Harbour operators, dive contractors and fish farms want to look at hulls, walls and nets, and pick up small objects, without sending a diver. For them we need a compact inspection underwater ROV with a gripper, a camera and an imaging sonar.

1. Volume is 200 vehicles a year. Build cost should stay under €4,000, without the sonar.
2. It works in sea and fresh water at 0 to 30 °C, to 100 m (IP68 at that depth), and can be trimmed close to neutral in both.
3. One person carries it: 15 kg at most. It passes a 400 × 400 mm hatch with its jaws open or shut, and is no longer than 650 mm.
4. It holds station in a 1 m/s current from any level direction, and rights itself in roll and pitch.
5. It runs two hours on a charge at a mean draw of 130 W. Our chargers serve 14.8 V lithium packs.
6. Our two-core tether carries data only. Its connector needs an M10 × 1.5 port. Crews haul on the tether with up to 200 N.
7. It carries the sonar we already buy: 114 wide, 54 high, 107 mm long, 0.6 kg, 15 W, with four M4 threads on 36 × 22 mm underneath.
8. It sends 1080p video, with a view that tilts at least 50° up and down, and gives at least 2,500 lm.
9. The gripper lifts 1 kg, takes objects up to 60 mm across, presses with at least 50 N at its tips at any opening and depth, and keeps its hold if power fails.
10. A thruster, lamp or battery can be changed with hand tools without opening the electronics.
11. It stops if the link is lost, and has one outside switch for all power.
12. We have turning, milling and assembly in house. Local suppliers cover castings, sheet metal, welding, plastics moulding and forming, routing, 3D printing, rubber, finishing and circuit boards.

**Design reasoning**

**What the current and the depth ask for**

A side of 460 × 250 mm, taken as solid with a drag factor of 1.2, feels ½ × 1025 × 0.115 × 1.2 × 1² = 71 N in a 1 m/s cross current. The two handles that rise above it, 166 × 65 mm each, add 13 N, and the four legs below it, 30 × 70 mm each, 5 N, which makes 89. At 100 m the sea presses with 10 bar, or 1 MPa. The other loads are 200 N on the tether, 1 kg in the jaws, and the vehicle's own weight on its handles.

**Six thrusters, four of them at 45°**

I estimate 46 N from a 72 mm ducted propeller at 3,500 rpm, where it takes 0.35 N m, and 46 × 0.5 / 0.35 = 66 N at 4,200 rpm, where it takes the motor's lasting 0.5; this has to be tested. Two thrusters aft and one across would be cheaper, but a single cross thruster gives 66 N against 89. Four level ones at 45° could give 4 × 66 × 0.707 = 187 N lengthwise or sideways, but would take 4 × 24 × 0.5 / 0.67 = 72 A, more than the 60 A fuse bears. Software holds them below that, and the 89 N need only 89 / (4 × 0.707) = 31 N from each. A current at 45° is the worst case: only two of them push against it, and it meets (460 + 340) × 0.707 = 566 mm of width, or 87 N, and 14 N more on handles and legs. At 3,500 rpm the two would give 92 N against these 101, so the motors are wound for 4,200 rpm and give 132 N. With all inlets ahead, both would run in reverse against a current from astern. The bow pair therefore faces astern, and only one of the two ever does. Two vertical ones stand amidships. Eight thrusters would also control pitch, but add two motors, controllers and leads to a tight cost. I keep six and let buoyancy hold the pitch.

The vertical ducts set the width: a 110 mm housing, 18 mm free on each side of it, two 86 mm ducts with 1 mm outboard of each, and two 10 mm plates make 340 mm.

**Two dry tubes, one above the other**

One tube for everything would be over 400 mm long, and every battery change would open the electronics. Two tubes avoid that, and the 1.15 kg pack lies 116 mm below the main housing's axis. That alone lowers the centre of mass by 1.15 × 116 / 12 = 11 mm. Four foam floats of about 0.9 litre each stand at the top corners.

The main tube is 6061 aluminium, because six speed controllers heat it. If they lose 60 W, a 7 mm acrylic wall would add some 20 K; 3 mm of aluminium adds almost nothing. At the seals its wall is 2.5 mm and carries 1 × 55 / 2.5 = 22 MPa. The four dowel seats leave 1.5 mm: 55 / 1.5 = 37 MPa, and even trebled by the notch that is under half of the 240 at yield. Elastic buckling of the 3 mm wall comes near 9 MPa, nine times the load. The battery makes less heat, so its tube is clear acrylic and a leak can be seen. Its thinnest loaded wall, 5 mm under the yokes, carries about 9 MPa of some 70, and an endless 7 mm tube would buckle near 4 MPa.

Each removable end has two radial O-rings and one face O-ring. The lock screws sit in a wider mouth, so fitted rings pass their holes untouched.

**A frame of sheet that needs no tool**

A moulded side frame would need a large tool for only 400 plates a year, and the cost aim rules that out. Routed 10 mm HDPE needs none, does not corrode and weighs almost nothing in water. Both ends of the side plate are alike, so one shape serves both sides; one deck shape serves four corners. Decks and bottom plate stand 2 mm deep in grooves, so the M5 screws need not carry the shear.

The floats stand 1 mm behind the side plates. A 19 mm slot beside them would be tight for gloves, and a slip can drop 12 kg on a foot. Amidships the plates therefore rise 65 mm, round slots of 130 × 42 mm above the floats that fit a gloved hand. With all 12 kg on one handle, its 18 × 10 mm bar bends at 118 × 130 / 4 / 540 = 7.1 MPa.

The gripper hangs 43 mm below the plates' lower edges, and 67 mm with its jaws open. Without legs the vehicle would lean on it on a flat deck, and opening jaws would lift the bow. Each plate therefore has two legs, 70 mm high and cut in one with it, which leave 3 mm under the open jaws. With all 12 kg pushing sideways on one leg, it bends at 118 × 70 / 500 = 16.5 MPa, below the 25 or so at which HDPE yields.

The tether's bridle goes through a 6 mm hole in each stern post. With all 200 N on one post, 19 × 10 mm over a 72 mm span, bending is about 3 MPa.

HDPE grows far more with heat than aluminium. The aft pair of dowels therefore fixes the main tube, and the forward pair slides in slots.

**Thrusters without a shaft seal**

A dry motor needs a rotating seal that wears. I choose a flooded outrunner: the stator is overmoulded and water cools it. At 4,200 rpm the propeller needs an estimated 0.5 N m; the motor gives that lasting, and 0.67 at its 24 A peak. Two flanged polymer sleeves carry the 5 mm shaft, and 66 N on the flange's 51 mm² is 1.3 MPa. Their wear at that load is to be tested.

At 1,200 thrusters a year, moulding pays. Duct, motor base, propellers and cones are polycarbonate with draft, and one cone serves as nose and tail. The tip gap is 1 mm. Three propellers of each hand balance the torque.

**A gripper that holds without current**

A geared jaw drive could be pushed open when power fails. A lead screw locks itself: M6 × 1 has a lead angle of 3.4°, well below the 8 to 10° of thread friction. For 600 N on the rod it needs 600 × 2.7 mm × 0.235 = 0.38 N m, and the gearmotor gives 0.4 at its 3 A limit. A 6000 ball bearing takes the thrust.

The sea also pushes the 9.9 mm rod inward, the opening way, with 77 N at 100 m, so 523 N remain. Through two links this gives about 113 N at the tips when shut and 59 N wide open, before friction. The hooks open to 67 mm. Jaws are milled acetal and links phosphor bronze, which does not gall on stainless pins.

**Seeing: camera, lamps and sonar**

The camera tilts about the centre of an 86 mm dome, so the dome bends its view alike at every angle. Camera and cradle, under 30 g at under 30 mm, need 0.01 N m; the micro servo gives 0.1 lasting. At 200 a year the frame and cradle are printed in nylon powder. Two 1,500 lm lamps sit in the lower front corners, some 200 mm from the camera, so that less lit silt lies in its view. The sonar stands on a folded 5052 bracket below the dome.

**Power and leads**

The pack is 14.8 V and 18 Ah, or 266 Wh. A 60 A fuse guards it, and software caps the thrusters' total, since four at their 24 A peak would draw 96 A. Every outside lead ends in a keyed plug on the rear lid, whose fifteen M10 ports are all used. The two battery poles have opposite pins and cannot be crossed. Most leads are tied close under the decks' inner edges.

Bought parts include stators and magnets, gearmotor, servo, camera, boards, battery, connectors, seals and fasteners. The power board and the gripper's driver board are our own.

**Order of assembly and service**

Thrusters are built first, then decks with their thrusters and floats, then sides with lamps. Gripper, ballast, battery and sonar go on the bottom plate, and the sides close on it. The tray is built on the rear flange and slides into the main tube; the cradles close round that tube and are screwed to the decks. Leads are plugged and tied last. To change a unit, its plug comes off outside the housing.

**Check against the brief**

1. Cost: not costed; quotes have to show before release that it stays under €4,000. Shared plate shapes, routed sheet and moulded thrusters serve it.
2. Depth: the tubes have margin by calculation; sealing, dome and lids, and running at 0 and 30 °C, are to be tested. So is corrosion in sea water, above all of the painted rotor cans. Trim is to be tested. From fresh to sea water a 12 kg vehicle gains about 300 g of lift; four ballast weights take 280 and leave 20.
3. Mass: about 12 kg by estimate, to be weighed. Size: met, at 348 mm wide over the screw heads, 385 high with jaws open or shut and 554 long, within 400, 400 and 650.
4. Station keeping: to be tested. At 45° there are 2 × 66 = 132 N against 87 + 14 = 101, before losses in reverse and where the stern jets brush the housings. The 31 N between them are nearly half the push of the one thruster in reverse. Once a larger pack has lengthened the frame, the current asks for up to 87 × (556 + 340) / (460 + 340) + 14 = 111 N, which leaves 21; whether these cover the losses is to be tested. They must also cover the drag of the gripper, about 5 N, and of the tether, to be worked out once the buyer gives its thickness and length. The speed controllers' temperature at that thrust is to be tested too, since their tray meets the flange only at two ears. Righting: foam above and battery below provide it; to be tested.
5. Two hours: not met at 0 °C, else to be tested. 266 / 130 = 2.05 h on the full nominal charge, so there is no reserve. In 0 °C water the pack loses more than the 6 Wh to spare, so there it falls short. It needs more capacity, set by a discharge test at 0 °C, and a longer tube. Sonar and stern leave that no room, so the frame must grow with it, by at most 650 − 554 = 96 mm. At 14.8 V the pack suits the chargers; whether their plugs fit its XT90 is to be asked.
6. Tether: the M10 port is met, and so is a pull straight aft, with about 3 MPa in the post, or 10 at the hole's edge, against 25; a sideways pull is to be tested.
7. Sonar: the fit is met, with 36 × 22 mm holes in its bracket and over 3 mm free above it. It needs 12 V; if a nearly empty pack gives less, its feed needs a step-up converter.
8. Video and light: the camera gives 1080p; sending it through the tether is to be tested. The LEDs give 3,000 lm; what the reflectors and windows leave of it is to be tested against the 2,500. The camera tilts ±60°, which meets the upward view. Downward it is met only in part: at 50° the sonar fills most of the lower half of the picture, and beyond about 53° it hides the centre. The main housing must move forward until the picture is clear at 50° down; how far depends on the lens, and the pitch trim shifts.
9. Gripper: the 67 mm opening and the hold without power are met. The 50 N has 9 N spare for friction wide open at 100 m, and is to be tested, as is the lift.
10. Service: met, though a level thruster's float has to come off first, and cable ties are cut and renewed.
11. Lost link and switch: provided, to be tested.
12. Making: met; all that isn't turned, milled or assembled in house falls to the listed trades.

Two weak spots stay open. A full 1 kg in the jaws tips the vehicle an estimated 25° nose down, and no thruster can correct it: the buyer must say whether that will do, or it needs vertical thrusters fore and aft. Its legs can catch in a slack net, so each plate needs a runner between its two legs.

The model that follows still lacks the larger pack, with its longer tube and frame, the forward housing and the runners. It can't be released without them.

design.py (build123d, millimetres) builds the pieces and their assembly, and ends with product, the parts list, where each made piece names the folder of its shop programs. Its other words: bodies: what moves as one, the first standing still; joins: how the copies of a body hold; joints: a tree, each at 0 in the pose drawn; stops: copies that meet at the end of a range; loops: pins that close a linkage; couples: gears, screws, belts and cables; cables: drawn only; order: each copy with the way it comes from, and how far; show: about six seconds of the product at work; yearly: how many are made in a year; spec: the ratings, loads, sizes and flows of such a product; drives: what moves each axis; tools: tool points with their payload; balances: it walks, flies, swims or balances. Part 1 of 4:

FILE: design.py
"""Compact inspection ROV: plate frame, six ducted thrusters, tilting camera, imaging sonar and gripper. Ahead is -y, port is +x."""

from functools import cache
from math import cos, radians, sin, sqrt, tan

from build123d import *


# Frame
LENGTH, WIDTH, HEIGHT, PLATE = 460, 340, 250, 10
SKID_Z = 70  # the legs' height: the jaws hang 43 below the plates' long lower edges when shut, 67 when open
LEG_W, LEG_Y = 30, 180
INNER = WIDTH / 2 - PLATE
CORNER_R = 18
SLOT_Z, SLOT_H, END_SLOT_Y, END_SLOT_L = 224, 19, 188, 44
HANDLE, HANDLE_Z, HANDLE_BAR = (130, 42), 276, 18  # amidships the plate rises round a slot above the floats, for a gloved hand
WINDOW = [(132, 29, 40), (186, 52, 14), (152, 166, 25)]  # y, height, corner radius
POST_WINDOW = [(196, 72), (211, 72), (211, 144), (183, 144)]
BOTTOM_Z, BAR_Y, BAR_W, SPINE_W = SKID_Z + 12, 117, 48, 114
BOTTOM_TOP = BOTTOM_Z + PLATE
BAR_SCREW_Y = (BAR_Y - 13, BAR_Y + 13)
DECK_Z, DECK_X, DECK_Y = SKID_Z + 172, 63, (52, 208)
DECK_TOP = DECK_Z + PLATE
DECK_SCREW_Y = (80, 190)
HOUSING, HOUSING_PLAY = 2, 0.4  # decks and bottom plate stand in grooves of the side plates
PLATE_END = INNER + HOUSING
BARREL_D, BARREL_AT, EDGE_HOLE = 10, 14, 23.5  # M5 barrel nuts take the frame screws
THREAD_BUSH = (6, 8, 1)  # body, flange and its thickness; the plate's M4 threads are steel bushes
TIE_SLOT, TIE_X, TIE_Y = (8, 4.5), DECK_X + 6, (68, 130, 185)  # for cable ties
BRIDLE_D, BRIDLE_Y = 6, 220  # the tether's bridle is tied to the stern posts, on the level thrusters' line

# Floats
FLOAT_X, FLOAT_W, FLOAT_H, FLOAT_Y, FLOAT_HOLLOW = 116.5, 85, 72, (46, 216), 10
FLOAT_R, FLOAT_END_R, FLOAT_DRAFT, COVER_T, COVER_TRIM = 14, (5, 9), 3, 1.5, 0.5
ANCHOR_Y, ANCHOR_D, ANCHOR_L, ANCHOR_THREAD = (80, 196), 12, 20, 12
FOAM_DENSITY = 0.2  # g/cm3; it crushes at 30 bar, three times the rated depth
RELIEF, RELIEF_Y = (56, 42, 3.5), 150  # room for the thruster's screw heads

# Seals: cord, groove depth, groove width; 20 to 22% squeeze, 72 to 78% fill
SEAL_3, SEAL_25, SEAL_2, SEAL_15 = (3, 2.35, 4.15), (2.5, 2, 3.15), (2, 1.6, 2.65), (1.5, 1.2, 2)
COLLAR, SPIGOT, LID, LID_PILOT, LID_THREAD, LOCK_AT, SLIP = 10, 22, 7, 3, 6, 4, 0.1
SIDE_LOCKS, TOP_LOCKS = (0, 180), (45, 135)  # lock screws stand where a straight driver reaches them
MOUTH_L, MOUTH_CLEAR, LEAD_IN = 6.5, 0.5, 20  # a tube's mouth is wider than the fitted rings until past its lock holes
GROOVES_AT, LOCK_THREAD = (11.5, 17.5), 5.6
PRY_ANGLES, PRY_H, PRY_DEEP, PRY_R = (60, 240), 2.5, 4, 10  # slots under each flange's collar, to lever it out
LID_SCREWS = 6
PORT_D, PORT_PITCH, PORT_SHANK, PORT_SEAL = 10, 1.5, 11, 10.5  # M10 x 1.5 bulkhead port
PORT_FOOT, PORT_HEX, PORT_NOSE = (16, 2), (13, 7), 12  # a 13 mm socket spanner, 18.4 across, passes between the fittings
PENETRATOR_L, SOCKET_L, PLUG_D, PLUG_HEX_END, PLUG_END = 14, 14, 15, 19.5, 23
POLE_PIN = (5, 6)  # the plus pin stands on the lid, the minus pin in its plug, so crossed battery leads can't mate

# Main housing
HULL_Z, HULL_D, HULL_BORE, HULL_SEAT, HULL_Y = SKID_Z + 183, 110, 104, 105, (-110, 166)
HULL_L = HULL_Y[1] - HULL_Y[0]
FLANGE_BORE, FLANGE_LIP, HULL_FACE_SEAL, HULL_PCD = 83, 80, 86, 102
LIP_L, POD_LIP_L = 4, 24  # the battery flange keeps its narrow bore under the lock screws
DOME_R, DOME_T, DOME_RIM_D, DOME_RIM, DOME_SKIRT = 43, 4, 95.5, 4, 2
PORT_RINGS = [(33.5, 11), (14, 4)]  # radius and count, evenly to both sides of the keel
PORTS = [(r * sin(radians((k + 0.5) * 360 / n)), -r * cos(radians((k + 0.5) * 360 / n))) for r, n in PORT_RINGS for k in range(n)]
CRADLE_Y, CRADLE_W, CRADLE_T, CRADLE_HOLE = 85, 18, 5, 4.5
LINER_T, LINER_GAP, CRADLE_WRAP = 1.5, 1.2, 25
EAR_X, EAR_END, EAR_T, LUG_T, LUG_R, LUG_END = 69, 73.5, 10, 12, 65, 69.5
# A dowel in each cradle half stands in a blind seat of the tube, which leaves 1.5 of wall. The aft pair fix it, to 2.5 kN lengthwise;
# the fore pair only keep it from turning, and slide as the frame grows with heat
DOWEL, DOWEL_SEAT, DOWEL_FLOOR, DOWEL_SLIDE, DOWEL_CLEAR = (5, 10), 5.5, HULL_BORE / 2 + 1.5, 3, 0.2

# Tray and what it carries
TRAY_T, TRAY_W, TRAY_Y, TRAY_NOTCH, TRAY_EAR, TRAY_UP, TRAY_LIP_W = 1.5, 94, (-80, HULL_Y[1] - SPIGOT), 122, 12, 20, 60
TRAY_SCREW, TRAY_THREAD, LIP_SCREW = (42.6, 15.5), 7.5, (22, 13)
STANDOFF = 8
BOARD_Z, BOARD_T, BOARD_HOLE, SPACER = STANDOFF - TRAY_T, 1.6, 2.7, 16
COMPUTER, COMPUTER_Y, COMPUTER_HOLES = (56, 85), 77, [(x, y) for x in (-24.5, 24.5) for y in (-39, 19)]  # Raspberry Pi pattern, 58 x 49
POWER, POWER_Y, POWER_HOLES = (72, 64), -1, [(x, y) for x in (-32, 32) for y in (-28, 28)]
MODEM, MODEM_Y, MODEM_HOLES = (60, 38), -55, [(x, y) for x in (-26, 26) for y in (-15, 15)]
STANDOFFS = [(x, at + y) for at, holes in ((COMPUTER_Y, COMPUTER_HOLES), (POWER_Y, POWER_HOLES), (MODEM_Y, MODEM_HOLES)) for x, y in holes]
JACK_Y, JACK_X, USB_X, JACK_Z, USB_Z = 42, -18, (0, 18), 7, (11, 4)  # the computer's sockets face aft, into the open flange
RJ45, USB_A, USB_GRIP = (11.7, 13, 8), (12, 9, 4.5), (15, 18, 7)  # what enters an RJ45 and a USB-A socket
POWER_PLUGS = {"supply": (-20, 26), "gripper": (0.25, 26.5), "sonar": (11, 26.5), "modem": (21.5, 26.5), "lamp 1": (30, 15), "lamp 2": (30, 4),
      "five volts": (-22.5, -25), "signals": (15, -26), "leak": (30, -15)}
ESC, ESC_AT = (17, 32, 5), [(s * 33, y) for y in (52, -52, 0) for s in (1, -1)]
BUS, BUS_X, BUS_Y, BUS_HOLE = (12, 124, 11), 8, -5, 56
FUSE, FUSE_AT, SENSOR, SENSOR_AT = (16, 42, 14), (0, 99), (16, 24, 10), (22, 84)
FUSE_HOLE, FEED_FUSE, FEED_FUSE_AT = 16, (12, 30, 12), (-22, 84)
PROBE, PROBE_Z = (12, 8, 3), -46.5  # a leak probe at each end of the housing, 1.5 above its floor

# Camera tilt
TILT_Y, TILT = HULL_Y[0] - COLLAR - DOME_SKIRT, 60
DISC_D, DISC_T = HULL_BORE - 1, 5
SERVO, SERVO_TOP, SERVO_AHEAD, SERVO_TAB, SERVO_HOLES = (23, 12, 22), 10, 6, (4, 2.5), (-8.5, 19.5)
HORN_D, HORN_X, HORN_HOLE = 16, 17.5, 5.5
CHEEK_R, CHEEK_T, PIVOT_CHEEK_T, ARM_T, CAMERA_BACK = 12, 7.5, 4, 3, 14.5
CAMERA, CAMERA_HOLES, CAMERA_BOSS, PIVOT_BUSH = 32, 28, 2, (3.2, 5, 4)

# Battery housing
POD_D, POD_BORE, POD_SEAT, POD_Y = 90, 76, 77, (-48, 180)
POD_Z, POD_L = BOTTOM_TOP + POD_D / 2, POD_Y[1] - POD_Y[0]
POD_FLANGE_BORE, POD_FLANGE_LIP, POD_FACE_SEAL, POD_PCD = 63, 58, 67, 82
POD_LOCK_AT, POD_LOCK_HOLE, POD_LOCK_THREAD, POD_LONGER = 9, 4.5, 5, 6  # in acrylic the lock holes stand two diameters in, so mouth and spigot are longer
SHOULDER, SHOULDER_HEAD, SHOULDER_THREAD = (4, 6), (6, 3), 4  # M3 shoulder screws seat on the flange; their heads stay 0.3 off the acrylic
POD_PORTS = [(s * 14, z) for z in (12, -12) for s in (1, -1)]  # plus, minus, switch, vent
PACK_D, PACK_L, PAD_T, REAR_PAD_T = 74, 141, 6, 25  # 59 are free behind the pack, for its plugs and a turn of slack
SPONGE, SPONGE_AT, SPONGE_ANGLES = (15, 1.2), 50, (30, 150, 270)  # six small pads centre the pack, and let it go at some 20 N
PACK_PLUG, PACK_PLUG_AT = (21, 10, 42), (0, -POD_PORTS[0][1], PACK_L)  # XT90 pair, mated
SWITCH_PLUG, SWITCH_PLUG_AT = (8, 6, 20), (0, 14, PACK_L)  # two-pole pair for the cut-off switch, mated
PULL_LOOP = (36, 22, 12, 0.8)  # webbing, sewn to a strap under the pack's sleeve
YOKE_Y, YOKE_HOLE, YOKE_THREAD, YOKE_DRAW = (-10, 66), 51, 14, 1.5  # the feet stand clear of the plate, so that the screws draw the yoke down
YOKE_SEAT = (86, PLATE + 0.6)  # turned in the tube: the yokes grip a true diameter, between shoulders

# Thrusters; z runs along the shaft toward the inlet, x toward the foot
FOOT, FOOT_SQUARE, FOOT_BOSS = 44, 19, 8  # four M3 on a 19 mm square
LEVEL_AT, LEVEL_ANGLE, UPRIGHT_Z = (110, 150), 45, SKID_Z + 196
DUCT_R, THROAT_R, DUCT_L, DUCT_SEAT = 43, 37, 40, 16
ARM_R, EYE_D, EYE_T = 41, 6, 6.5
ARM_W = (3.6, 2.8)  # across an arm, toward the propeller and toward the inlet; it stays deep out to its eye
HUB_R, BASE_FLOOR, BASE_TOP, BASE_WALL = 19, 2.5, 24, 2
STEM_D, STEM_END, SLEEVE_D, SLEEVE_L, SLEEVE_FLANGE = 11, -9, 7, 6, (10, 1)
STATOR_D, STATOR_Z, LEAD_X, LEAD_D, LEAD_Z = 27, (-8, DUCT_SEAT), 9.8, 7, 28
CAN_D, CAN_BORE, CAN_Z, CAN_FLOOR, CAN_PILOT, MAGNET_L, AIR_GAP = 34.4, 31, (-15, 13), 4, (9, 2.5), 20, 0.5
SHAFT_D, SHAFT_PLAY, END_PLAY, COLLAR_SIZE = 5, 0.05, 0.3, (10, 6)  # DIN 705 collar
HUB_TOP, HUB_FLOOR, HUB_SCREW = 15, 2.5, 12
HUB_END = CAN_Z[0] - HUB_FLOOR
PROP_D, PROP_PITCH, BLADES, BLADE_Z = 72, 85, 3, -1
BLADE_ROWS = [(14, 9, 3.2), (22, 12, 2.8), (30, 14, 2.2), (37, 12, 1.6)]  # radius, half width seen along the shaft, thickness
CONE_H, CONE_T, CONE_WELL, CONE_NOTCH = 22, 2, 6.4, (6.6, 8)

# Lamps; z runs along the beam from the body's mouth
LAMP_AT, LAMP_D, LAMP_BODY_D, LAMP_L, LAMP_HEAD = (143, -213, SKID_Z + 32), 30, 24, 42, 14
LAMP_THREAD, LAMP_BORE, LAMP_DEEP, GLASS, BEZEL_LIP, LED_T = (27, 1, 7), 18.5, 11, (25, 3), 2, 2
REFLECTOR_SEAT, REFLECTOR_THROAT, REFLECTOR_GAPS = (19.5, 4), 8, (1, 0.15)  # it hangs on a shoulder, this far clear of the LED's board and of the glass
LED_NOTCH, LED_JOINT, LED_JOINT_Y = (4, 5), (2.4, 1.8), 4.8  # the wires rise through a notch (its root's radius, width) to solder joints beside it
LAMP_WIRE_D, LAMP_WIRE_X, LAMP_WIRE_L, LAMP_WIRE_LEAN = 3, 6, 17, 9  # the wires come in beside the emitter, which lies on solid metal
LAMP_CLAMP_Y, LAMP_CLAMP_T, LAMP_PIVOT, LAMP_PINCH, SLIT = -189, 12, 18, 17, 2.5

# Sonar; from the middle of its foot
SONAR_Z, SONAR_Y = SKID_Z + 72, -BAR_Y
SONAR_SECTION = [(44, 0), (53, 10), (53, 26), (25, 50)]
SONAR_BODY, SONAR_TAIL, SONAR_ARRAY, SONAR_ARRAY_Z = (-21, 17), (80, 24, 38), (104, 24, 42), 18
SONAR_HOLES = [(x, y) for x in (-18, 18) for y in (-11, 11)]
HAT_W, HAT_L, HAT_FOOT, HAT_T, HAT_R, HAT_HOLE = 88, 38, 24, 2, 2, 61

# Gripper; z runs along the rod toward the jaws, from the nose's shoulder
GRIP_Z, GRIP_Y, GRIP_D, GRIP_BORE, GRIP_SEAT, GRIP_L = SKID_Z - 19, -158, 35, 31, 31.5, 160
GRIP_GROOVES_AT, PORT_THREAD = (11, 16), 13.5
FORK_ROOT, PIVOT_AT, PIVOT_V, FORK_END, FORK_W, FORK_GAP, FORK_R = 15, 84, 7, 90.5, 28, 18.4, 5.2
JAW_L, JAW_W, JAW_TIP_W, HEEL_W, JAW_SHOULDER, JAW_HUB_R = 82, 30, 22, 18, 16, 6.5
HEEL, HEEL_R, LINK_L, LINK_W, LINK_T = (-12, 12.5), 4.5, 22, 8, 4  # from shut to open each link keeps an arm of 15 to 17 about its jaw's pivot
PIN_D, PIVOT_D, PIN_PLAY, PIN_KNURL = 4, 5, 0.1, 4
CROWN = [(52, 16), (JAW_L, 6)]
TEETH, TOOTH_R = [(22, -4.5), (27.5, 0), (34.5, 2), (42, 3), (49.5, 3), (56.5, 2.5), (63, 1.5), (69, -0.5), (73.5, -5)], 4.5  # the last gullet forms a hook
JAW_SWING, SPUR = 25, 10  # wide open, the hooks are 67 apart and the jaws meet on flats that reach this far behind their pivots
HEEL_OPEN = Vector(HEEL).rotate(Axis.Z, JAW_SWING)
CROSS_AT = PIVOT_AT + HEEL[0] - sqrt(LINK_L**2 - (PIVOT_V + HEEL[1]) ** 2)
OPEN_AT = PIVOT_AT + HEEL_OPEN.X - sqrt(LINK_L**2 - (PIVOT_V + HEEL_OPEN.Y) ** 2)
STROKE = round(CROSS_AT - OPEN_AT, 1)
CROSS_H, CROSS_BACK, CROSS_SLOT, CROSS_THREAD, CROSS_CHAMFER = 11, 15, 6, 8, 3
ROD_D, ROD_L, LEAD_THREAD, LEAD_PITCH, LEAD_L = 10, 60, 6, 1, 22
BEARING, BEARING_AT, NOSE_END, MOUNT_THREAD = (10, 26, 8), -30, -47, (28, 1)  # 6000 ball bearing
BUSH_RIM, BUSH_RECESS, BUSH_PLAY = (24, 3), (19, 4), 0.4  # the sea presses the bush's rim onto the bearing's outer ring
BUSH_D, BUSH_Z, ROD_SEALS_AT, BUSH_SEAL_AT, BUSH_GROOVE = 23, (BEARING_AT + BUSH_PLAY, 12), (7, 1), -13, (18, 5)
MOUNT_END, MOUNT_FLOOR, GRUB_AT = -62, 3, -53.5
MOTOR, MOTOR_HOLES, MOTOR_SHAFT, MOTOR_PILOT = (25, 54), 17, (4, 12.5), 7  # 25 mm gearmotor face
DRIVER_D, DRIVER_FLAT, DRIVER_HOLES, DRIVER_LIFT, DRIVER_THREAD = 29, 12.5, [(0, 11), (0, -11)], 3, 5
DRIVER_PLUGS, HEAT_PAD, HEAT_PAD_X = {"lead": (-8, 0), "motor": (8, 3)}, (12, 16), 5
GRIP_CLAMP_Y, CLAMP_T, CLAMP_WALL, CLAMP_HOLE, CLAMP_THREAD, CLAMP_NECK, CLAMP_PINCH = (-130, -72), 12, 4, 9.5, 11.5, 30, 25

# Ballast: each weight takes 70 g of lift. The four aft ones level the vehicle and stay on; the other four are for sea water.
# Spare seats at both ends trim the pitch
BALLAST, BALLAST_HOLE, BALLAST_X, BALLAST_Y, AFT_SEATS_X = (25, 40, 10), 12, 38, 38, (18, 45, 72)
BALLAST_AT = [(s * x, BAR_Y) for x in AFT_SEATS_X[:2] for s in (1, -1)] + [(s * BALLAST_X, e * BALLAST_Y) for e in (1, -1) for s in (1, -1)]
SPARE_SEATS = [(s * x, y) for x, y in ((AFT_SEATS_X[2], BAR_Y), (BALLAST_X, -BAR_Y)) for s in (1, -1)]

# The loom is tied under the decks' inner edges, above the jets; a lane is (diameter, x, z)
THRUSTER_LEAD, THRUSTER_CORE, BATTERY_LEAD, LAMP_LEAD, TOOL_LEAD = 6.3, 2.4, 4.5, 4, 4.5  # 3 x 1.5 mm2 in a sheath, one such core, 6 mm2, lamp, sonar or gripper
LOOM_Z, TIE_W, TIE_T, TIE_HEAD = DECK_Z - 4.5, 3.6, 1, (5, 6, 4)
BOW_LANE, UPRIGHT_LANE, STERN_LANE = ((THRUSTER_LEAD, x, LOOM_Z - drop) for x, drop in ((65, 2), (71.5, 1), (78, 0)))
LOW_LANES = [(LAMP_LEAD, 60.5, LOOM_Z - 6.5), (TOOL_LEAD, 59, LOOM_Z - 11)]  # until they have passed under the aft cradle
HIGH_LANES = [(LAMP_LEAD, 58.5, LOOM_Z + 2.5), (TOOL_LEAD, 56.5, LOOM_Z - 1.5)]

# Metric screws: pitch, clearance hole
PITCH = {2: 0.4, 2.5: 0.45, 3: 0.5, 4: 0.7, 5: 0.8, 6: 1, 10: 1.5}
WASHER, WASHER_T = {3: 9, 4: 12, 5: 15}, 1  # wide captive washers spread each screw's pull over the plastic
CLEAR = {2: 2.4, 2.5: 2.9, 3: 3.4, 4: 4.5, 5: 5.5}
UP, DOWN = (Align.CENTER, Align.CENTER, Align.MIN), (Align.CENTER, Align.CENTER, Align.MAX)


def disc(d, z0, z1, mode=Mode.ADD):
    """A round step on the z axis."""
    with Locations((0, 0, min(z0, z1))):
        Cylinder(d / 2, abs(z1 - z0), align=UP, mode=mode)


def bore(d, z0, z1):
    disc(d, z0, z1, Mode.SUBTRACT)


def groove(inner, outer, at, width):
    """A ring-shaped cut about the z axis."""
    with BuildSketch(Plane.XY.offset(at)) as ring:
        Circle(outer / 2)
        Circle(inner / 2, mode=Mode.SUBTRACT)
    extrude(ring.sketch, width / 2, both=True, mode=Mode.SUBTRACT)


def drilled_depth(d, depth):
    return depth + 3 * PITCH[d]


def tapped(d, depth):
    """A blind metric thread, down from each location, with its tap drill's run-out."""
    bore(d, -depth, 0)
    bore(d - PITCH[d], -drilled_depth(d, depth), 0)


def rims(part, d, z):
    """The round edges of that diameter about the z axis, at that height."""
    round_edges = part.edges().filter_by(GeomType.CIRCLE)
    return [e for e in round_edges if abs(e.radius - d / 2) < 0.001 and (e.arc_center - Vector(0, 0, z)).length < 0.001]


def facing(at, z_dir):
    return Location(Plane(at, z_dir=z_dir))


def both_sides(half):
    """An outline from its right half."""
    return half + [(-x, *rest) for x, *rest in reversed(half)]


def corner(sketch, x, y):
    return sketch.vertices().sort_by_distance((x, y, 0))[0]


# ---------------------------------------------------------------- frame

FOOT_HOLES = [(a * FOOT_SQUARE / 2, b * FOOT_SQUARE / 2) for a in (-1, 1) for b in (-1, 1)]
SIDE_SCREWS = [(s * y, z + PLATE / 2) for ys, z in ((DECK_SCREW_Y, DECK_Z), (BAR_SCREW_Y, BOTTOM_Z)) for s in (-1, 1) for y in ys]
THRUST_Z = DECK_Z - FOOT
SIDE_HOLES = {CLEAR[5]: SIDE_SCREWS, CLEAR[4]: both_sides([(LAMP_CLAMP_Y, LAMP_AT[2] - LAMP_PIVOT)]), CLEAR[3]: [(a, UPRIGHT_Z + b) for a, b in FOOT_HOLES],
      BRIDLE_D: both_sides([(BRIDLE_Y, THRUST_Z)])}
HOUSINGS = both_sides([(sum(DECK_Y) / 2, DECK_Z + PLATE / 2, DECK_Y[1] - DECK_Y[0]), (BAR_Y, BOTTOM_Z + PLATE / 2, BAR_W)])


def make_side_plate():
    """y runs up from the floor, z inboard. Both ends are alike, so that one plate serves both sides."""
    with BuildPart() as plate:
        with BuildSketch() as face:
            with Locations((0, SKID_Z + HEIGHT / 2)):
                RectangleRounded(LENGTH, HEIGHT, CORNER_R)
            rise_w, rise_top = HANDLE[0] + 2 * HANDLE_BAR, HANDLE_Z + HANDLE[1] / 2 + HANDLE_BAR
            with Locations((0, SKID_Z + rise_top)):
                RectangleRounded(rise_w, HEIGHT / 2, CORNER_R, align=(Align.CENTER, Align.MAX))
            fillet([corner(face, s * rise_w / 2, SKID_Z + HEIGHT) for s in (1, -1)], 12)
            with Locations([(s * LEG_Y, 0) for s in (1, -1)]):
                RectangleRounded(LEG_W, SKID_Z + 20, 10, align=(Align.CENTER, Align.MIN))
            fillet([corner(face, s * (LEG_Y + e * LEG_W / 2), SKID_Z) for s in (1, -1) for e in (1, -1)], 8)
            Polygon(*[(y, SKID_Z + z) for y, z, _ in both_sides(WINDOW)], align=None, mode=Mode.SUBTRACT)
            for y, z, r in both_sides(WINDOW):
                fillet(corner(face, y, SKID_Z + z), r)
            with Locations((0, SKID_Z + HANDLE_Z)):
                RectangleRounded(*HANDLE, 12, mode=Mode.SUBTRACT)
            with Locations((0, SKID_Z + SLOT_Z)):
                with GridLocations(2 * END_SLOT_Y, 0, 2, 1):
                    RectangleRounded(END_SLOT_L, SLOT_H, 7, mode=Mode.SUBTRACT)
            for s in (1, -1):
                Polygon(*[(s * y, SKID_Z + z) for y, z in POST_WINDOW[::s]], align=None, mode=Mode.SUBTRACT)
                fillet([corner(face, s * y, SKID_Z + z) for y, z in POST_WINDOW], 6)
        extrude(amount=PLATE)
        chamfer(plate.edges().group_by(Axis.Z)[0] + plate.edges().group_by(Axis.Z)[-1], 0.3)
        with BuildSketch(Plane.XY.offset(PLATE)):
            for y, z, long in HOUSINGS:
                with Locations((y, z)):
                    RectangleRounded(long + 2 * HOUSING + HOUSING_PLAY, PLATE + HOUSING_PLAY, HOUSING + 0.1)
        extrude(amount=-HOUSING, mode=Mode.SUBTRACT)
        for d, points in SIDE_HOLES.items():
            with Locations(points):
                bore(d, 0, PLATE)
    return plate.part


YOKE_SCREWS = [(s * YOKE_HOLE, y) for y in YOKE_Y for s in (1, -1)]
CLAMP_SCREWS = [(s * CLAMP_HOLE, y) for y in GRIP_CLAMP_Y for s in (1, -1)]
HAT_SCREWS = [(s * HAT_HOLE, SONAR_Y + y) for s in (1, -1) for y in (-11, 11)]
BALLAST_SCREWS, BALLAST_BUSHES = ([(x, y + s * BALLAST_HOLE) for x, y in seats for s in (1, -1)] for seats in (BALLAST_AT, BALLAST_AT + SPARE_SEATS))
BOTTOM_TIES = [(s * x, -BAR_Y + 14) for s in (1, -1) for x in (80, 125)]
BOTTOM_EDGE_HOLES = [((s * PLATE_END, e * y, PLATE / 2), (s, 0, 0)) for s in (1, -1) for e in (1, -1) for y in BAR_SCREW_Y]
BOTTOM_BARRELS = [(x - s * BARREL_AT, y) for (x, y, _), (s, _, _) in BOTTOM_EDGE_HOLES]


def make_bottom_plate():
    with BuildPart() as plate:
        with BuildSketch() as face:
            with GridLocations(0, 2 * BAR_Y, 1, 2):
                Rectangle(2 * PLATE_END, BAR_W)
            Rectangle(SPINE_W, 2 * BAR_Y)
            fillet([v for v in face.vertices() if abs(v.X) < SPINE_W], 12)
            with Locations(BOTTOM_TIES):
                SlotOverall(*TIE_SLOT, mode=Mode.SUBTRACT)
        extrude(amount=PLATE)
        with Locations(YOKE_SCREWS + CLAMP_SCREWS):
            bore(CLEAR[4], 0, PLATE)
        with Locations(HAT_SCREWS + BALLAST_BUSHES):
            bore(THREAD_BUSH[0], 0, PLATE)
        with Locations(BOTTOM_BARRELS):
            bore(BARREL_D, 0, PLATE)
        with Locations([facing(*hole) for hole in BOTTOM_EDGE_HOLES]):
            bore(CLEAR[5], -EDGE_HOLE, 0)
    return plate.part


DECK_FOOT_HOLES = [tuple(Vector(LEVEL_AT) + Vector(p).rotate(Axis.Z, LEVEL_ANGLE))[:2] for p in FOOT_HOLES]
DECK_CLEAR = [(FLOAT_X, y) for y in ANCHOR_Y]
DECK_BUSHES = [(EAR_X, CRADLE_Y + s * CRADLE_HOLE) for s in (1, -1)]
DECK_EDGE_HOLES = [((PLATE_END, y, 0), (1, 0, 0)) for y in DECK_SCREW_Y]
DECK_BARRELS = [(PLATE_END - BARREL_AT, y) for y in DECK_SCREW_Y]


def make_deck_plate():
    """The port aft one; the holes in its face go through, so turned over it serves the other corners."""
    with BuildPart() as plate:
        with BuildSketch() as face:
            with Locations((DECK_X, DECK_Y[0])):
                Rectangle(PLATE_END - DECK_X, DECK_Y[1] - DECK_Y[0], align=Align.MIN)
            fillet([v for v in face.vertices() if v.X < INNER - 1], 15)
            with Locations([(TIE_X, y) for y in TIE_Y]):
                SlotOverall(*TIE_SLOT, rotation=90, mode=Mode.SUBTRACT)
        extrude(amount=PLATE / 2, both=True)
        for d, points in ((CLEAR[3], DECK_FOOT_HOLES), (CLEAR[4], DECK_CLEAR), (THREAD_BUSH[0], DECK_BUSHES), (BARREL_D, DECK_BARRELS)):
            with Locations(points):
                bore(d, -PLATE / 2, PLATE / 2)
        with Locations([facing(*hole) for hole in DECK_EDGE_HOLES]):
            bore(CLEAR[5], -EDGE_HOLE, 0)
    return plate.part


def cable_tie(lanes):
    """Through a deck's slot, round its edge and the leads under it; x runs outboard, y up from the floor."""
    strip = TIE_X - TIE_SLOT[1] / 2 - DECK_X
    with BuildPart() as tie:
        with BuildSketch() as bundle:
            for d, x, z in lanes:
                with Locations((x, z)):
                    Circle(d / 2)
            if len(lanes) > 1:
                make_hull()
            with Locations((DECK_X, LOOM_Z)):
                Rectangle(strip, DECK_TOP - LOOM_Z, align=Align.MIN)
            held = bundle.face()
            offset(amount=TIE_T)
            add(held, mode=Mode.SUBTRACT)
        extrude(amount=TIE_W / 2, both=True)
        with Locations(facing((DECK_X + strip / 2, DECK_TOP, 0), (0, 1, 0))):
            Box(*TIE_HEAD, align=UP)
    return tie.part


@cache
def float_body(inset):
    """The float's outside, less a wall; the end toward the vertical thruster is hollow."""
    half, near, far = FLOAT_W / 2 - inset, FLOAT_Y[0] + inset, FLOAT_Y[1] - inset
    r = (FLOAT_W**2 / 4 + FLOAT_HOLLOW**2) / (2 * FLOAT_HOLLOW)
    with BuildPart() as block:
        with BuildSketch():
            with Locations((0, (near + far) / 2)):
                Rectangle(2 * half, far - near)
            with Locations((0, FLOAT_Y[0] + FLOAT_HOLLOW - r)):
                Circle(r + inset, mode=Mode.SUBTRACT)
        extrude(amount=FLOAT_H - inset, taper=FLOAT_DRAFT)
        fillet([e for e in block.edges().group_by(Axis.Z)[-1] if e.length > FLOAT_W * 1.5], FLOAT_R - inset)
        for y, radius in zip(FLOAT_Y, FLOAT_END_R):
            fillet([e for e in block.edges() if abs(e.center().Y - y) < 2 * FLOAT_HOLLOW and e.center().Z > 1], radius - inset)
    return block.part


def make_float_cover():
    with BuildPart() as cover:
        add(float_body(0))
        add(float_body(COVER_T), mode=Mode.SUBTRACT)
        split(bisect_by=Plane.XY.offset(COVER_TRIM))
    return cover.part


def make_float_core():
    """Rigid closed-cell polyurethane"""
    with BuildPart() as core:
        add(float_body(COVER_T + 0.1))
        with BuildSketch():
            with Locations((0, RELIEF_Y)):
                RectangleRounded(*RELIEF[:2], 8)
        extrude(amount=RELIEF[2], taper=10, mode=Mode.SUBTRACT)
        with Locations([(0, y) for y in ANCHOR_Y]):
            bore(ANCHOR_D + 0.2, 0, ANCHOR_L)
    return core.part


def make_float_anchor():
    """Bonded into the foam; the grooves key it in the resin"""
    with BuildPart() as anchor:
        disc(ANCHOR_D, 0, ANCHOR_L)
        chamfer(anchor.edges().filter_by(GeomType.CIRCLE), 0.5)
        for at in (7, 13):
            groove(ANCHOR_D - 2, ANCHOR_D, at, 2)
        with Locations(facing((0, 0, 0), (0, 0, -1))):
            tapped(4, ANCHOR_THREAD)
    return anchor.part


def sector(inner, outer, start, end):
    with BuildSketch() as band:
        Circle(outer)
        Circle(inner, mode=Mode.SUBTRACT)
        fan = [start + (end - start) * k / 4 for k in range(5)]
        Polygon((0, 0), *[(2 * outer * cos(radians(a)), 2 * outer * sin(radians(a))) for a in fan], align=None, mode=Mode.INTERSECT)
    return band.sketch


CRADLE_R, EAR_Y = HULL_D / 2 + LINER_GAP, DECK_TOP - HULL_Z
DOWEL_UP = EAR_Y + EAR_T / 2
DOWEL_TIP = facing((DOWEL_FLOOR + DOWEL_CLEAR, DOWEL_UP, 0), (1, 0, 0))


def make_cradle_half():
    """Two alike close round the main tube past its widest line, and leave its top bare."""
    with BuildPart() as half:
        with BuildSketch() as face:
            add(sector(CRADLE_R, CRADLE_R + CRADLE_T, -90, CRADLE_WRAP))
            with Locations((CRADLE_R + 1, EAR_Y)):
                Rectangle(EAR_END - CRADLE_R - 1, EAR_T, align=Align.MIN)
            with Locations((0, -LUG_END)):
                Rectangle(LUG_T, LUG_END - CRADLE_R - 1, align=Align.MIN)
            outer = CRADLE_R + CRADLE_T
            fillet([corner(face, outer, EAR_Y), corner(face, outer, EAR_Y + EAR_T)], 2.1)
            fillet(corner(face, LUG_T, -outer), 2.1)
        extrude(amount=CRADLE_W / 2, both=True)
        with Locations([facing((EAR_X, EAR_Y, s * CRADLE_HOLE), (0, 1, 0)) for s in (1, -1)]):
            bore(CLEAR[4], 0, EAR_T)
        for s, d in ((1, CLEAR[4]), (-1, 4)):
            with Locations(facing((0, -LUG_R, s * CRADLE_HOLE), (1, 0, 0))):
                bore(d, 0, LUG_T + 2)
        with Locations(DOWEL_TIP):
            bore(DOWEL[0], 0, DOWEL[1])
    return half.part


def make_cradle_liner():
    with BuildPart() as liner:
        extrude(sector(CRADLE_R - LINER_T, CRADLE_R, -86, CRADLE_WRAP - 2), CRADLE_W / 2, both=True)
        with Locations(DOWEL_TIP):
            bore(DOWEL[0] + 1, 0, DOWEL[1])
    return liner.part


YOKE_R, YOKE_LEG = YOKE_SEAT[0] / 2 + LINER_GAP, POD_D / 2 - YOKE_DRAW


def make_battery_yoke():
    with BuildPart() as yoke:
        with BuildSketch():
            add(sector(YOKE_R, SPINE_W / 2, 0, 180))
            with GridLocations(YOKE_R + SPINE_W / 2, 0, 2, 1):
                Rectangle(SPINE_W / 2 - YOKE_R, YOKE_LEG, align=(Align.CENTER, Align.MAX))
        extrude(amount=PLATE / 2, both=True)
        with Locations([facing((s * YOKE_HOLE, -YOKE_LEG, 0), (0, -1, 0)) for s in (1, -1)]):
            tapped(4, YOKE_THREAD)
    return yoke.part


def make_yoke_liner():
    with BuildPart() as liner:
        extrude(sector(YOKE_R - LINER_T, YOKE_R, 15, 165), PLATE / 2, both=True)
    return liner.part


def make_ballast():
    with BuildPart() as weight:
        Box(*BALLAST, align=DOWN)
        with GridLocations(0, 2 * BALLAST_HOLE, 1, 2):
            bore(CLEAR[4], -BALLAST[2], 0)
    return weight.part


# ---------------------------------------------------------------- pressure housings


def lock_holes(d, z, angles=SIDE_LOCKS):
    ways = [(round(cos(radians(a)), 6), round(sin(radians(a)), 6), 0) for a in angles]
    return [((x * d / 2, y * d / 2, z), (x, y, 0)) for x, y, _ in ways]


def mouth(seat, seal):
    """The bore that a fitted ring passes untouched."""
    return seat + 2 * (seal[0] - seal[1]) + MOUTH_CLEAR


def lead_in(seat, seal):
    return (mouth(seat, seal) - seat) / 2 / tan(radians(LEAD_IN))


def lock_land(seat, seal):
    """The step of a spigot that fills the tube's mouth, under the lock screws."""
    return mouth(seat, seal) - 2 * SLIP


def tube(d, inner, seat, length, seal=SEAL_3, locks=SIDE_LOCKS, lock_at=LOCK_AT, lock_hole=CLEAR[3], longer=0):
    """A pressure tube. At each end: a wide mouth with two lock screw holes, then a lead-in, then the unbroken sealing bore."""
    with BuildPart() as pipe:
        disc(d, 0, length)
        chamfer(pipe.edges().filter_by(GeomType.CIRCLE), 0.3)
        bore(inner, 0, length)
        for end, way in ((0, 1), (length, -1)):
            with Locations(facing((0, 0, end), (0, 0, way))):
                bore(seat, 0, SPIGOT + longer + 1)
                bore(mouth(seat, seal), 0, MOUTH_L + longer)
                with Locations((0, 0, MOUTH_L + longer)):
                    Cone(mouth(seat, seal) / 2, seat / 2, lead_in(seat, seal), align=UP, mode=Mode.SUBTRACT)
            chamfer(rims(pipe, mouth(seat, seal), end), 0.3)
            with Locations([facing(*hole) for hole in lock_holes(d, end + way * lock_at, locks)]):
                bore(lock_hole, -d / 4, 0)
    return pipe.part


def spigot(seat, seal, grooves, end=-SPIGOT, longer=0):
    """Lock land, taper and sealing diameter, with two seal grooves."""
    disc(lock_land(seat, seal), -MOUTH_L - longer, 0)
    with Locations((0, 0, -MOUTH_L - longer)):
        Cone((seat - SLIP) / 2, lock_land(seat, seal) / 2, 1.5, align=DOWN)
    disc(seat - SLIP, end - longer, 0)
    for at in grooves:
        groove(seat - 2 * seal[1], seat, -at - longer, seal[2])


def make_main_tube():
    with BuildPart() as pipe:
        add(tube(HULL_D, HULL_BORE, HULL_SEAT, HULL_L, locks=TOP_LOCKS))
        for s in (1, -1):
            with BuildSketch(Plane.YZ.offset(s * DOWEL_FLOOR)):
                with Locations((DOWEL_UP, CRADLE_Y - HULL_Y[0])):
                    Circle(DOWEL_SEAT / 2)
                with Locations((DOWEL_UP, -CRADLE_Y - HULL_Y[0])):
                    SlotCenterToCenter(DOWEL_SLIDE, DOWEL_SEAT, rotation=90)
            extrude(amount=s * (HULL_D / 2 - DOWEL_FLOOR), mode=Mode.SUBTRACT)
    return pipe.part


def make_battery_tube():
    with BuildPart() as pipe:
        add(tube(POD_D, POD_BORE, POD_SEAT, POD_L, lock_at=POD_LOCK_AT, lock_hole=POD_LOCK_HOLE, longer=POD_LONGER))
        for y in YOKE_Y:
            groove(YOKE_SEAT[0], POD_D + 1, y - POD_Y[0], YOKE_SEAT[1])
    return pipe.part


def lid_holes(pcd):
    return [(pcd / 2 * cos(radians(a)), pcd / 2 * sin(radians(a))) for a in range(30, 360, 360 // LID_SCREWS)]


def pry_slots(d):
    """The middles of the slots' arcs."""
    r = d / 2 - PRY_DEEP + PRY_R
    return [(r * cos(radians(a)), r * sin(radians(a))) for a in PRY_ANGLES]


def flange(d, seat, inner, lip, lip_l, face_seal, pcd, locks=SIDE_LOCKS, lock_at=LOCK_AT, lock_thread=LOCK_THREAD, longer=0):
    """Two radial seals on the spigot, one in the collar's face."""
    with BuildPart() as ring:
        disc(d, 0, COLLAR)
        spigot(seat, SEAL_3, GROOVES_AT, longer=longer)
        bore(lip, -SPIGOT - longer, COLLAR)
        bore(inner, -SPIGOT - longer, COLLAR - lip_l)
        chamfer(rims(ring, seat - SLIP, -SPIGOT - longer), 0.8)
        chamfer(rims(ring, d, COLLAR) + rims(ring, lip, COLLAR), 0.4)
        groove(face_seal, face_seal + 2 * SEAL_25[2], COLLAR, 2 * SEAL_25[1])
        with Locations(pry_slots(d)):
            bore(2 * PRY_R, 0, PRY_H)
        with Locations([(x, y, COLLAR) for x, y in lid_holes(pcd)]):
            tapped(3, LID_THREAD)
        with Locations([facing(*hole) for hole in lock_holes(lock_land(seat, SEAL_3), -lock_at, locks)]):
            tapped(3, lock_thread)
    return ring.part


TRAY_HOLES = [(a * TRAY_SCREW[0], b * TRAY_SCREW[1]) for a in (1, -1) for b in (1, -1)]


def make_main_flange():
    with BuildPart() as ring:
        add(flange(HULL_D, HULL_SEAT, FLANGE_BORE, FLANGE_LIP, LIP_L, HULL_FACE_SEAL, HULL_PCD, TOP_LOCKS))
        with Locations([facing((x, y, -SPIGOT), (0, 0, -1)) for x, y in TRAY_HOLES]):
            tapped(3, TRAY_THREAD)
    return ring.part


def make_battery_flange():
    return flange(POD_D, POD_SEAT, POD_FLANGE_BORE, POD_FLANGE_LIP, POD_LIP_L, POD_FACE_SEAL, POD_PCD, SIDE_LOCKS, POD_LOCK_AT, POD_LOCK_THREAD, POD_LONGER)


def lid(d, pcd, lip=0, ports=()):
    """A pilot that enters the flange's lip gives the ports a full diameter of thread."""
    with BuildPart() as plate:
        disc(d, 0, LID)
        chamfer(rims(plate, d, LID), 1)
        if lip:
            disc(lip - 4 * SLIP, -LID_PILOT, 0)
            chamfer(rims(plate, lip - 4 * SLIP, -LID_PILOT), 0.5)
        with Locations(lid_holes(pcd)):
            bore(CLEAR[3], 0, LID)
        for port in ports:
            with Locations(port):
                bore(PORT_D, -LID_PILOT, LID)
    return plate.part


def aft(ports):
    """Seen from the lid's own side, which faces aft."""
    return [(x, -z) for x, z in ports]


def make_port_lid():
    return lid(HULL_D, HULL_PCD, FLANGE_LIP, aft(PORTS))


def make_battery_port_lid():
    return lid(POD_D, POD_PCD, POD_FLANGE_LIP, aft(POD_PORTS))


def make_battery_front_lid():
    return lid(POD_D, POD_PCD)


def make_dome():
    with BuildPart() as dome:
        with BuildSketch(Plane.XZ):
            with Locations((0, DOME_SKIRT)):
                add(sector(DOME_R - DOME_T, DOME_R, 0, 90))
            inner, rim = DOME_R - DOME_T, DOME_RIM_D / 2
            Polygon((inner + 0.05, 0), (rim, 0), (rim - 0.1, DOME_RIM), (DOME_R - 1, DOME_RIM), (inner, DOME_SKIRT), align=None)
        revolve(axis=Axis.Z)
    return dome.part


def make_dome_ring():
    """The recess is 0.2 shallower than the dome's rim, so that the screws squeeze the face seal."""
    with BuildPart() as ring:
        disc(HULL_D, 0.2, LID)
        bore(2 * DOME_R + 1, 0, LID)
        bore(DOME_RIM_D + 1.2, 0, DOME_RIM)
        chamfer(rims(ring, HULL_D, LID), 1)
        with Locations(lid_holes(HULL_PCD)):
            bore(CLEAR[3], 0, LID)
    return ring.part


def port_fitting(nose_l):
    """An M10 x 1.5 bulkhead fitting with a hexagon and a face seal groove."""
    with BuildPart() as fitting:
        disc(PORT_D, -PORT_SHANK, 0)
        disc(PORT_FOOT[0], 0, PORT_FOOT[1])
        with BuildSketch():
            RegularPolygon(PORT_HEX[0] / 2, 6, major_radius=False)
        extrude(amount=PORT_HEX[1])
        disc(PORT_NOSE, 0, nose_l)
        chamfer(rims(fitting, PORT_NOSE, nose_l), 0.8)
        groove(PORT_SEAL, PORT_SEAL + 2 * SEAL_15[2], 0, 2 * SEAL_15[1])
    return fitting.part


def make_lead_plug():
    """Moulded on its lead and keyed to its socket. The sleeve screws on the socket's nose, M12 x 1, by its 13 mm hexagon: a slotted
    connector socket slips over the lead, and turns 2 clear of the next plugs. Small pins and the key are left out"""
    with BuildPart() as plug:
        disc(PLUG_D, PORT_HEX[1] + 0.5, SOCKET_L + 1)
        with BuildSketch(Plane.XY.offset(SOCKET_L)):
            RegularPolygon(PORT_HEX[0] / 2, 6, major_radius=False)
            Circle(PLUG_D / 2 - 0.2, mode=Mode.INTERSECT)
        extrude(amount=PLUG_HEX_END - SOCKET_L)
        with Locations((0, 0, PLUG_HEX_END)):
            Cone(5.5, 4.5, PLUG_END - PLUG_HEX_END, align=UP)
        bore(PORT_NOSE, 0, SOCKET_L)
    return plug.part


def with_pole(half, way, mode):
    """A battery socket or plug with its one pin, or the bore for it; way: out from the socket's face, or into it."""
    with BuildPart() as pole:
        add(half)
        disc(POLE_PIN[0], SOCKET_L, SOCKET_L + way * POLE_PIN[1], mode)
    return pole.part


def keyed_step(size, inset, z0, z1, mode=Mode.ADD):
    """A step of a two-pole connector; two cut corners let it in one way only."""
    with BuildSketch(Plane.XY.offset(z0)) as section:
        Rectangle(size[0] - 2 * inset, size[1] - 2 * inset)
        chamfer(section.vertices().group_by(Axis.X)[0], size[1] / 4)
    extrude(section.sketch, z1 - z0, mode=mode)


def pack_socket(size):
    with BuildPart() as half:
        keyed_step(size, 0, 0, size[2] / 4)
        keyed_step(size, 1, size[2] / 4, size[2] / 2)
    return half.part


def pack_plug(size):
    """From the pack's face; its shroud grips the socket's nose."""
    with BuildPart() as half:
        keyed_step(size, 0, size[2] / 4, size[2])
        keyed_step(size, 1.01, size[2] / 4, size[2] / 2, Mode.SUBTRACT)
    return half.part


def make_battery():
    wide, high, deep, thick = PULL_LOOP
    with BuildPart() as pack:
        disc(PACK_D, 0, PACK_L)
        fillet(pack.edges().filter_by(GeomType.CIRCLE), 2)
        for size, at in ((PACK_PLUG, PACK_PLUG_AT), (SWITCH_PLUG, SWITCH_PLUG_AT)):
            with Locations(at):
                add(pack_socket(size))
        with BuildSketch(Plane.XZ):
            with Locations((0, PACK_L)):
                RectangleRounded(wide, 2 * high, 10)
                RectangleRounded(wide - 2 * thick, 2 * (high - thick), 10 - thick, mode=Mode.SUBTRACT)
        extrude(amount=deep / 2, both=True)
    return pack.part


def make_pack_sponge():
    half = 180 * SPONGE[0] / (3.142 * PACK_D)
    with BuildPart() as pad:
        extrude(sector(PACK_D / 2, PACK_D / 2 + SPONGE[1], -half, half), SPONGE[0] / 2, both=True)
    return pad.part


def battery_pad(thick):
    """A ring of firm sponge, a cushion between pack and flange."""
    with BuildPart() as pad:
        disc(PACK_D, 0, thick)
        bore(POD_FLANGE_LIP, 0, thick)
    return pad.part


# ---------------------------------------------------------------- tray, electronics and camera

TRAY_TAPS = [(s * BUS_X, BUS_Y + e * BUS_HOLE) for s in (1, -1) for e in (1, -1)] + [(FUSE_AT[0], FUSE_AT[1] + e * FUSE_HOLE) for e in (1, -1)]
TRAY_WAYS = [(s * 40.5, y) for s in (1, -1) for y in (-26, 26, 80)]
TRAY_WAY, STANDOFF_D = (16, 7), 4.2


def make_tray():
    with BuildPart() as tray:
        with BuildSketch(Plane.YZ) as side:
            for grow, mode in ((0, Mode.ADD), (-TRAY_T, Mode.SUBTRACT)):
                with Locations((sum(TRAY_Y) / 2, -TRAY_T - grow)):
                    RectangleRounded(TRAY_Y[1] - TRAY_Y[0] + 2 * grow, 3 * TRAY_UP, 2 * TRAY_T + grow, align=(Align.CENTER, Align.MIN), mode=mode)
            Rectangle(2 * LENGTH, 2 * TRAY_UP, mode=Mode.INTERSECT)
        extrude(amount=TRAY_W / 2, both=True)
        with BuildSketch(Plane.XY.offset(-TRAY_T)):
            with Locations((0, TRAY_NOTCH)):
                RectangleRounded(TRAY_W - 2 * TRAY_EAR, 60, 4, align=(Align.CENTER, Align.MIN))
            with Locations([(s * (TRAY_LIP_W / 2 + 15), TRAY_Y[0] + 6) for s in (1, -1)]):
                RectangleRounded(30, 20, 1.5, align=(Align.CENTER, Align.MAX))
            with Locations(TRAY_WAYS):
                SlotOverall(*TRAY_WAY, rotation=90)
            with Locations(STANDOFFS):
                Circle(STANDOFF_D / 2)
            with Locations(TRAY_TAPS):
                Circle(CLEAR[3] / 2)
        extrude(amount=2 * TRAY_UP, mode=Mode.SUBTRACT)
        fillet([e for e in tray.edges().filter_by(Axis.Y) if e.center().Z > TRAY_UP - 0.1], 4)
        for y, (x, z) in ((TRAY_Y[1], TRAY_SCREW), (TRAY_Y[0], LIP_SCREW)):
            with Locations([facing((s * x, y, z), (0, 1, 0)) for s in (1, -1)]):
                bore(CLEAR[3], -TRAY_T, TRAY_T)
    return tray.part


def make_tray_grommet():
    long, wide = TRAY_WAY
    with BuildPart() as grommet:
        for grow, z0, z1 in ((1.4, -TRAY_T - 1, -TRAY_T), (0, -TRAY_T, 0), (1.4, 0, 1)):
            with BuildSketch(Plane.XY.offset(z0)):
                SlotOverall(long + grow, wide + grow, rotation=90)
                SlotOverall(long - 2, wide - 2, rotation=90, mode=Mode.SUBTRACT)
            extrude(amount=z1 - z0)
    return grommet.part


def board(size, holes, parts=()):
    """A circuit board with M2.5 holes, and blocks (x, y, width, length, height) for a bought one's parts."""
    with BuildPart() as card:
        with BuildSketch():
            RectangleRounded(*size, 3)
            with Locations(holes):
                Circle(BOARD_HOLE / 2, mode=Mode.SUBTRACT)
        extrude(amount=BOARD_T)
        for x, y, *block in parts:
            with Locations((x, y, BOARD_T)):
                Box(*block, align=UP)
    return card.part


def make_power_board():
    return board(POWER, POWER_HOLES)


JACKS = [(JACK_X, JACK_Y, BOARD_T + JACK_Z)] + [(x, JACK_Y, BOARD_T + z) for x, z in zip(USB_X, USB_Z)]
AHEAD, AFT = (Align.CENTER, Align.MAX, Align.CENTER), (Align.CENTER, Align.MIN, Align.CENTER)


def make_computer():
    with BuildPart() as computer:
        add(board(COMPUTER, COMPUTER_HOLES, [(JACK_X, JACK_Y - 10, 15, 20, 13), *[(x, JACK_Y - 9, 14, 18, 15) for x in USB_X], (0, -12, 15, 15, 6),
              (24.5, -10, 5, 50, SPACER)]))
        for at, size in zip(JACKS, (RJ45, USB_A, USB_A)):
            with Locations(at):
                Box(*size, align=AHEAD, mode=Mode.SUBTRACT)
    return computer.part


def data_plug(size, grip):
    """From its socket's mouth."""
    with BuildPart() as plug:
        Box(*size, align=AHEAD)
        Box(*grip, align=AFT)
        chamfer(plug.edges().group_by(Axis.Y)[-1], 1.5)
    return plug.part


def make_autopilot():
    holes = [(x, y + 10) for x, y in COMPUTER_HOLES]
    return board((COMPUTER[0], 65), holes, [(-15, 0, 8, 42, 8), (15, 0, 8, 42, 6), (0, 0, 10, 10, 2), (0, 26, 24, 6, 6)])


def make_modem():
    return board(MODEM, MODEM_HOLES, [(-6, 0, 16, 16, 3), (14, 0, 10, 22, 9), (-20, 0, 6, 14, 8)])


def block(size, holes=()):
    """A bought unit that hangs under the tray, with M3 threads in its foot."""
    with BuildPart() as unit:
        Box(*size, align=DOWN)
        fillet(unit.edges().filter_by(Axis.Z), 1.5)
        for y in holes:
            with Locations((0, y)):
                bore(3, -8, 0)
    return unit.part


def make_bus_bar():
    with BuildPart() as bar:
        add(block((*BUS[:2], BUS[2] - 2), (-BUS_HOLE, BUS_HOLE)))
        with GridLocations(0, 13, 1, 8):
            disc(7, -BUS[2], 2 - BUS[2])
    return bar.part


def make_spacer():
    with BuildPart() as spacer:
        with BuildSketch():
            RegularPolygon(2.5, 6, major_radius=False)
        extrude(amount=SPACER)
        disc(2.5, -6, 0)
        bore(2.5, SPACER - 7, SPACER)
    return spacer.part


DISC_AT = TRAY_Y[0] - TILT_Y
SERVO_SEAT = SERVO_TOP - sum(SERVO_TAB)
PIVOT_CHEEK = -HORN_X + 0.5


def make_camera_frame():
    """From the tilt axis. The disc guides the tray in the tube; one cheek carries the servo, the other the pivot bush."""
    with BuildPart() as frame:
        with BuildSketch(Plane.XZ.offset(-DISC_AT)):
            Circle(DISC_D / 2)
            with GridLocations(0, 62, 1, 2):
                SlotOverall(52, 20, mode=Mode.SUBTRACT)
            with GridLocations(72, 0, 2, 1):
                SlotOverall(36, 16, rotation=90, mode=Mode.SUBTRACT)
        extrude(amount=DISC_T)
        for x, r, thick in ((SERVO_SEAT - CHEEK_T, CHEEK_R, CHEEK_T), (PIVOT_CHEEK, CHEEK_R / 2, PIVOT_CHEEK_T)):
            with BuildSketch(Plane.YZ.offset(x)):
                Circle(r)
                Rectangle(DISC_AT, 2 * min(r, 10), align=(Align.MIN, Align.CENTER))
            extrude(amount=thick)
        with Locations((SERVO_SEAT, SERVO[0] / 2 - SERVO_AHEAD, 0)):
            Box(2 * CHEEK_T + 1, SERVO[0] + 0.5, SERVO[1] + 0.5, mode=Mode.SUBTRACT)
        with Locations([facing((SERVO_SEAT, y, 0), (1, 0, 0)) for y in SERVO_HOLES]):
            bore(1.7, -CHEEK_T, 0)
        with Locations(facing((PIVOT_CHEEK, 0, 0), (1, 0, 0))):
            bore(4, 0, PIVOT_CHEEK_T)
        with Locations([facing((s * LIP_SCREW[0], DISC_AT, LIP_SCREW[1]), (0, 1, 0)) for s in (1, -1)]):
            bore(4, -DISC_T, 0)
    return frame.part

def make_servo_case():
    """From the tilt axis, which runs along x."""
    with BuildPart() as case:
        with Locations((SERVO_TOP, -SERVO_AHEAD, 0)):
            Box(SERVO[2], SERVO[0], SERVO[1], align=(Align.MAX, Align.MIN, Align.CENTER))
        with Locations((SERVO_SEAT, sum(SERVO_HOLES) / 2, 0)):
            Box(SERVO_TAB[1], SERVO_HOLES[1] - SERVO_HOLES[0] + 4.4, SERVO[1], align=(Align.MIN, Align.CENTER, Align.CENTER))
        with Locations(facing((SERVO_TOP, 0, 0), (1, 0, 0))):
            disc(11.5, 0, 4)
            bore(4.9, 0, 4)
        with Locations([facing((SERVO_SEAT, y, 0), (1, 0, 0)) for y in SERVO_HOLES]):
            bore(2.3, 0, SERVO_TAB[1])
    return case.part


def make_servo_horn():
    with BuildPart() as horn:
        with Locations(facing((0, 0, 0), (1, 0, 0))):
            disc(4.8, SERVO_TOP, HORN_X)
        with BuildSketch(Plane.YZ.offset(HORN_X)):
            SlotOverall(HORN_D, 7, rotation=90)
        extrude(amount=-3)
        with Locations([facing((HORN_X, 0, s * HORN_HOLE), (1, 0, 0)) for s in (1, -1)]):
            bore(2, -3, 0)
    return horn.part


CAMERA_AT = -CAMERA_BACK - ARM_T - CAMERA_BOSS
CAMERA_SCREWS = [(a * CAMERA_HOLES / 2, b * CAMERA_HOLES / 2) for a in (1, -1) for b in (1, -1)]


def make_camera_cradle():
    with BuildPart() as cradle:
        with BuildSketch(Plane.XZ.offset(CAMERA_BACK)):
            RectangleRounded(2 * (HORN_X + ARM_T), CAMERA + 1, 4)
        extrude(amount=ARM_T)
        for x in (HORN_X, -HORN_X - ARM_T):
            with BuildSketch(Plane.YZ.offset(x)):
                Circle(9)
                Rectangle(CAMERA_BACK, 18, align=(Align.MAX, Align.CENTER))
            extrude(amount=ARM_T)
        with Locations([facing((x, CAMERA_AT, z), (0, -1, 0)) for x, z in CAMERA_SCREWS]):
            disc(5, -CAMERA_BOSS, 0)
            bore(1.7, -CAMERA_BOSS - ARM_T, 0)
        with Locations([facing((HORN_X, 0, s * HORN_HOLE), (1, 0, 0)) for s in (1, -1)]):
            bore(CLEAR[2], 0, ARM_T)
        with Locations(facing((-HORN_X, 0, 0), (-1, 0, 0))):
            bore(PIVOT_BUSH[1] + 0.3, 0, ARM_T)
    return cradle.part


def make_camera():
    with BuildPart() as camera:
        with BuildSketch():
            RectangleRounded(CAMERA, CAMERA, 2)
            with Locations(CAMERA_SCREWS):
                Circle(1.15, mode=Mode.SUBTRACT)
        extrude(amount=BOARD_T)
        Box(16, 16, 7, align=UP)
        disc(14, 7, 16)
        bore(10, 15, 16)
    return camera.part


# ---------------------------------------------------------------- thruster

ARM_ANGLES = (45, 135, 225, 315)
ARM_ENDS = [(ARM_R * cos(radians(a)), ARM_R * sin(radians(a))) for a in ARM_ANGLES]
INSERT_DEEP = 5.6


def make_duct():
    """A foil section: bell mouth, throat at the propeller, slight flare to the outlet."""
    half = DUCT_L / 2
    with BuildPart() as duct:
        with BuildSketch(Plane.XZ):
            with BuildLine():
                inlet = ThreePointArc((THROAT_R, 0), (THROAT_R + 1.1, 10), (DUCT_R - 2.4, half - 0.6))
                lip = ThreePointArc(inlet @ 1, (DUCT_R - 1.5, half), (DUCT_R - 0.4, half - 0.8))
                Polyline(lip @ 1, (DUCT_R, DUCT_SEAT), (THROAT_R + 2, -half), (THROAT_R + 0.5, -half), inlet @ 0)
            make_face()
        revolve(axis=Axis.Z)
        with Locations(ARM_ENDS):
            with Locations((0, 0, DUCT_SEAT)):
                Cone(EYE_D / 2 - 0.3, EYE_D / 2, 10, align=DOWN)
                with Locations((0, 0, -10)):
                    Cone(0.4, EYE_D / 2 - 0.3, 14, align=DOWN)
            bore(1.7, DUCT_SEAT - 8, DUCT_SEAT)
        with BuildSketch(Plane.XY.offset(DUCT_SEAT)):
            with PolarLocations(ARM_R, len(ARM_ANGLES), ARM_ANGLES[0]):
                Rectangle(14, EYE_D + 0.4)
        extrude(amount=half - DUCT_SEAT + 1, taper=-3, mode=Mode.SUBTRACT)
        with Locations([facing((FOOT, y, z), (1, 0, 0)) for y, z in FOOT_HOLES]):
            Cone(FOOT_BOSS / 2 + 0.2, FOOT_BOSS / 2, 6.4, align=DOWN)
            bore(4, -INSERT_DEEP, 0)
    return duct.part


BASE_SCREWS = [(0, s * HUB_SCREW) for s in (1, -1)]
STEM_TOP, SLEEVE_SEAT, LIP_Z = DUCT_SEAT + BASE_FLOOR, BASE_TOP - 1, CAN_Z[1] + 0.8
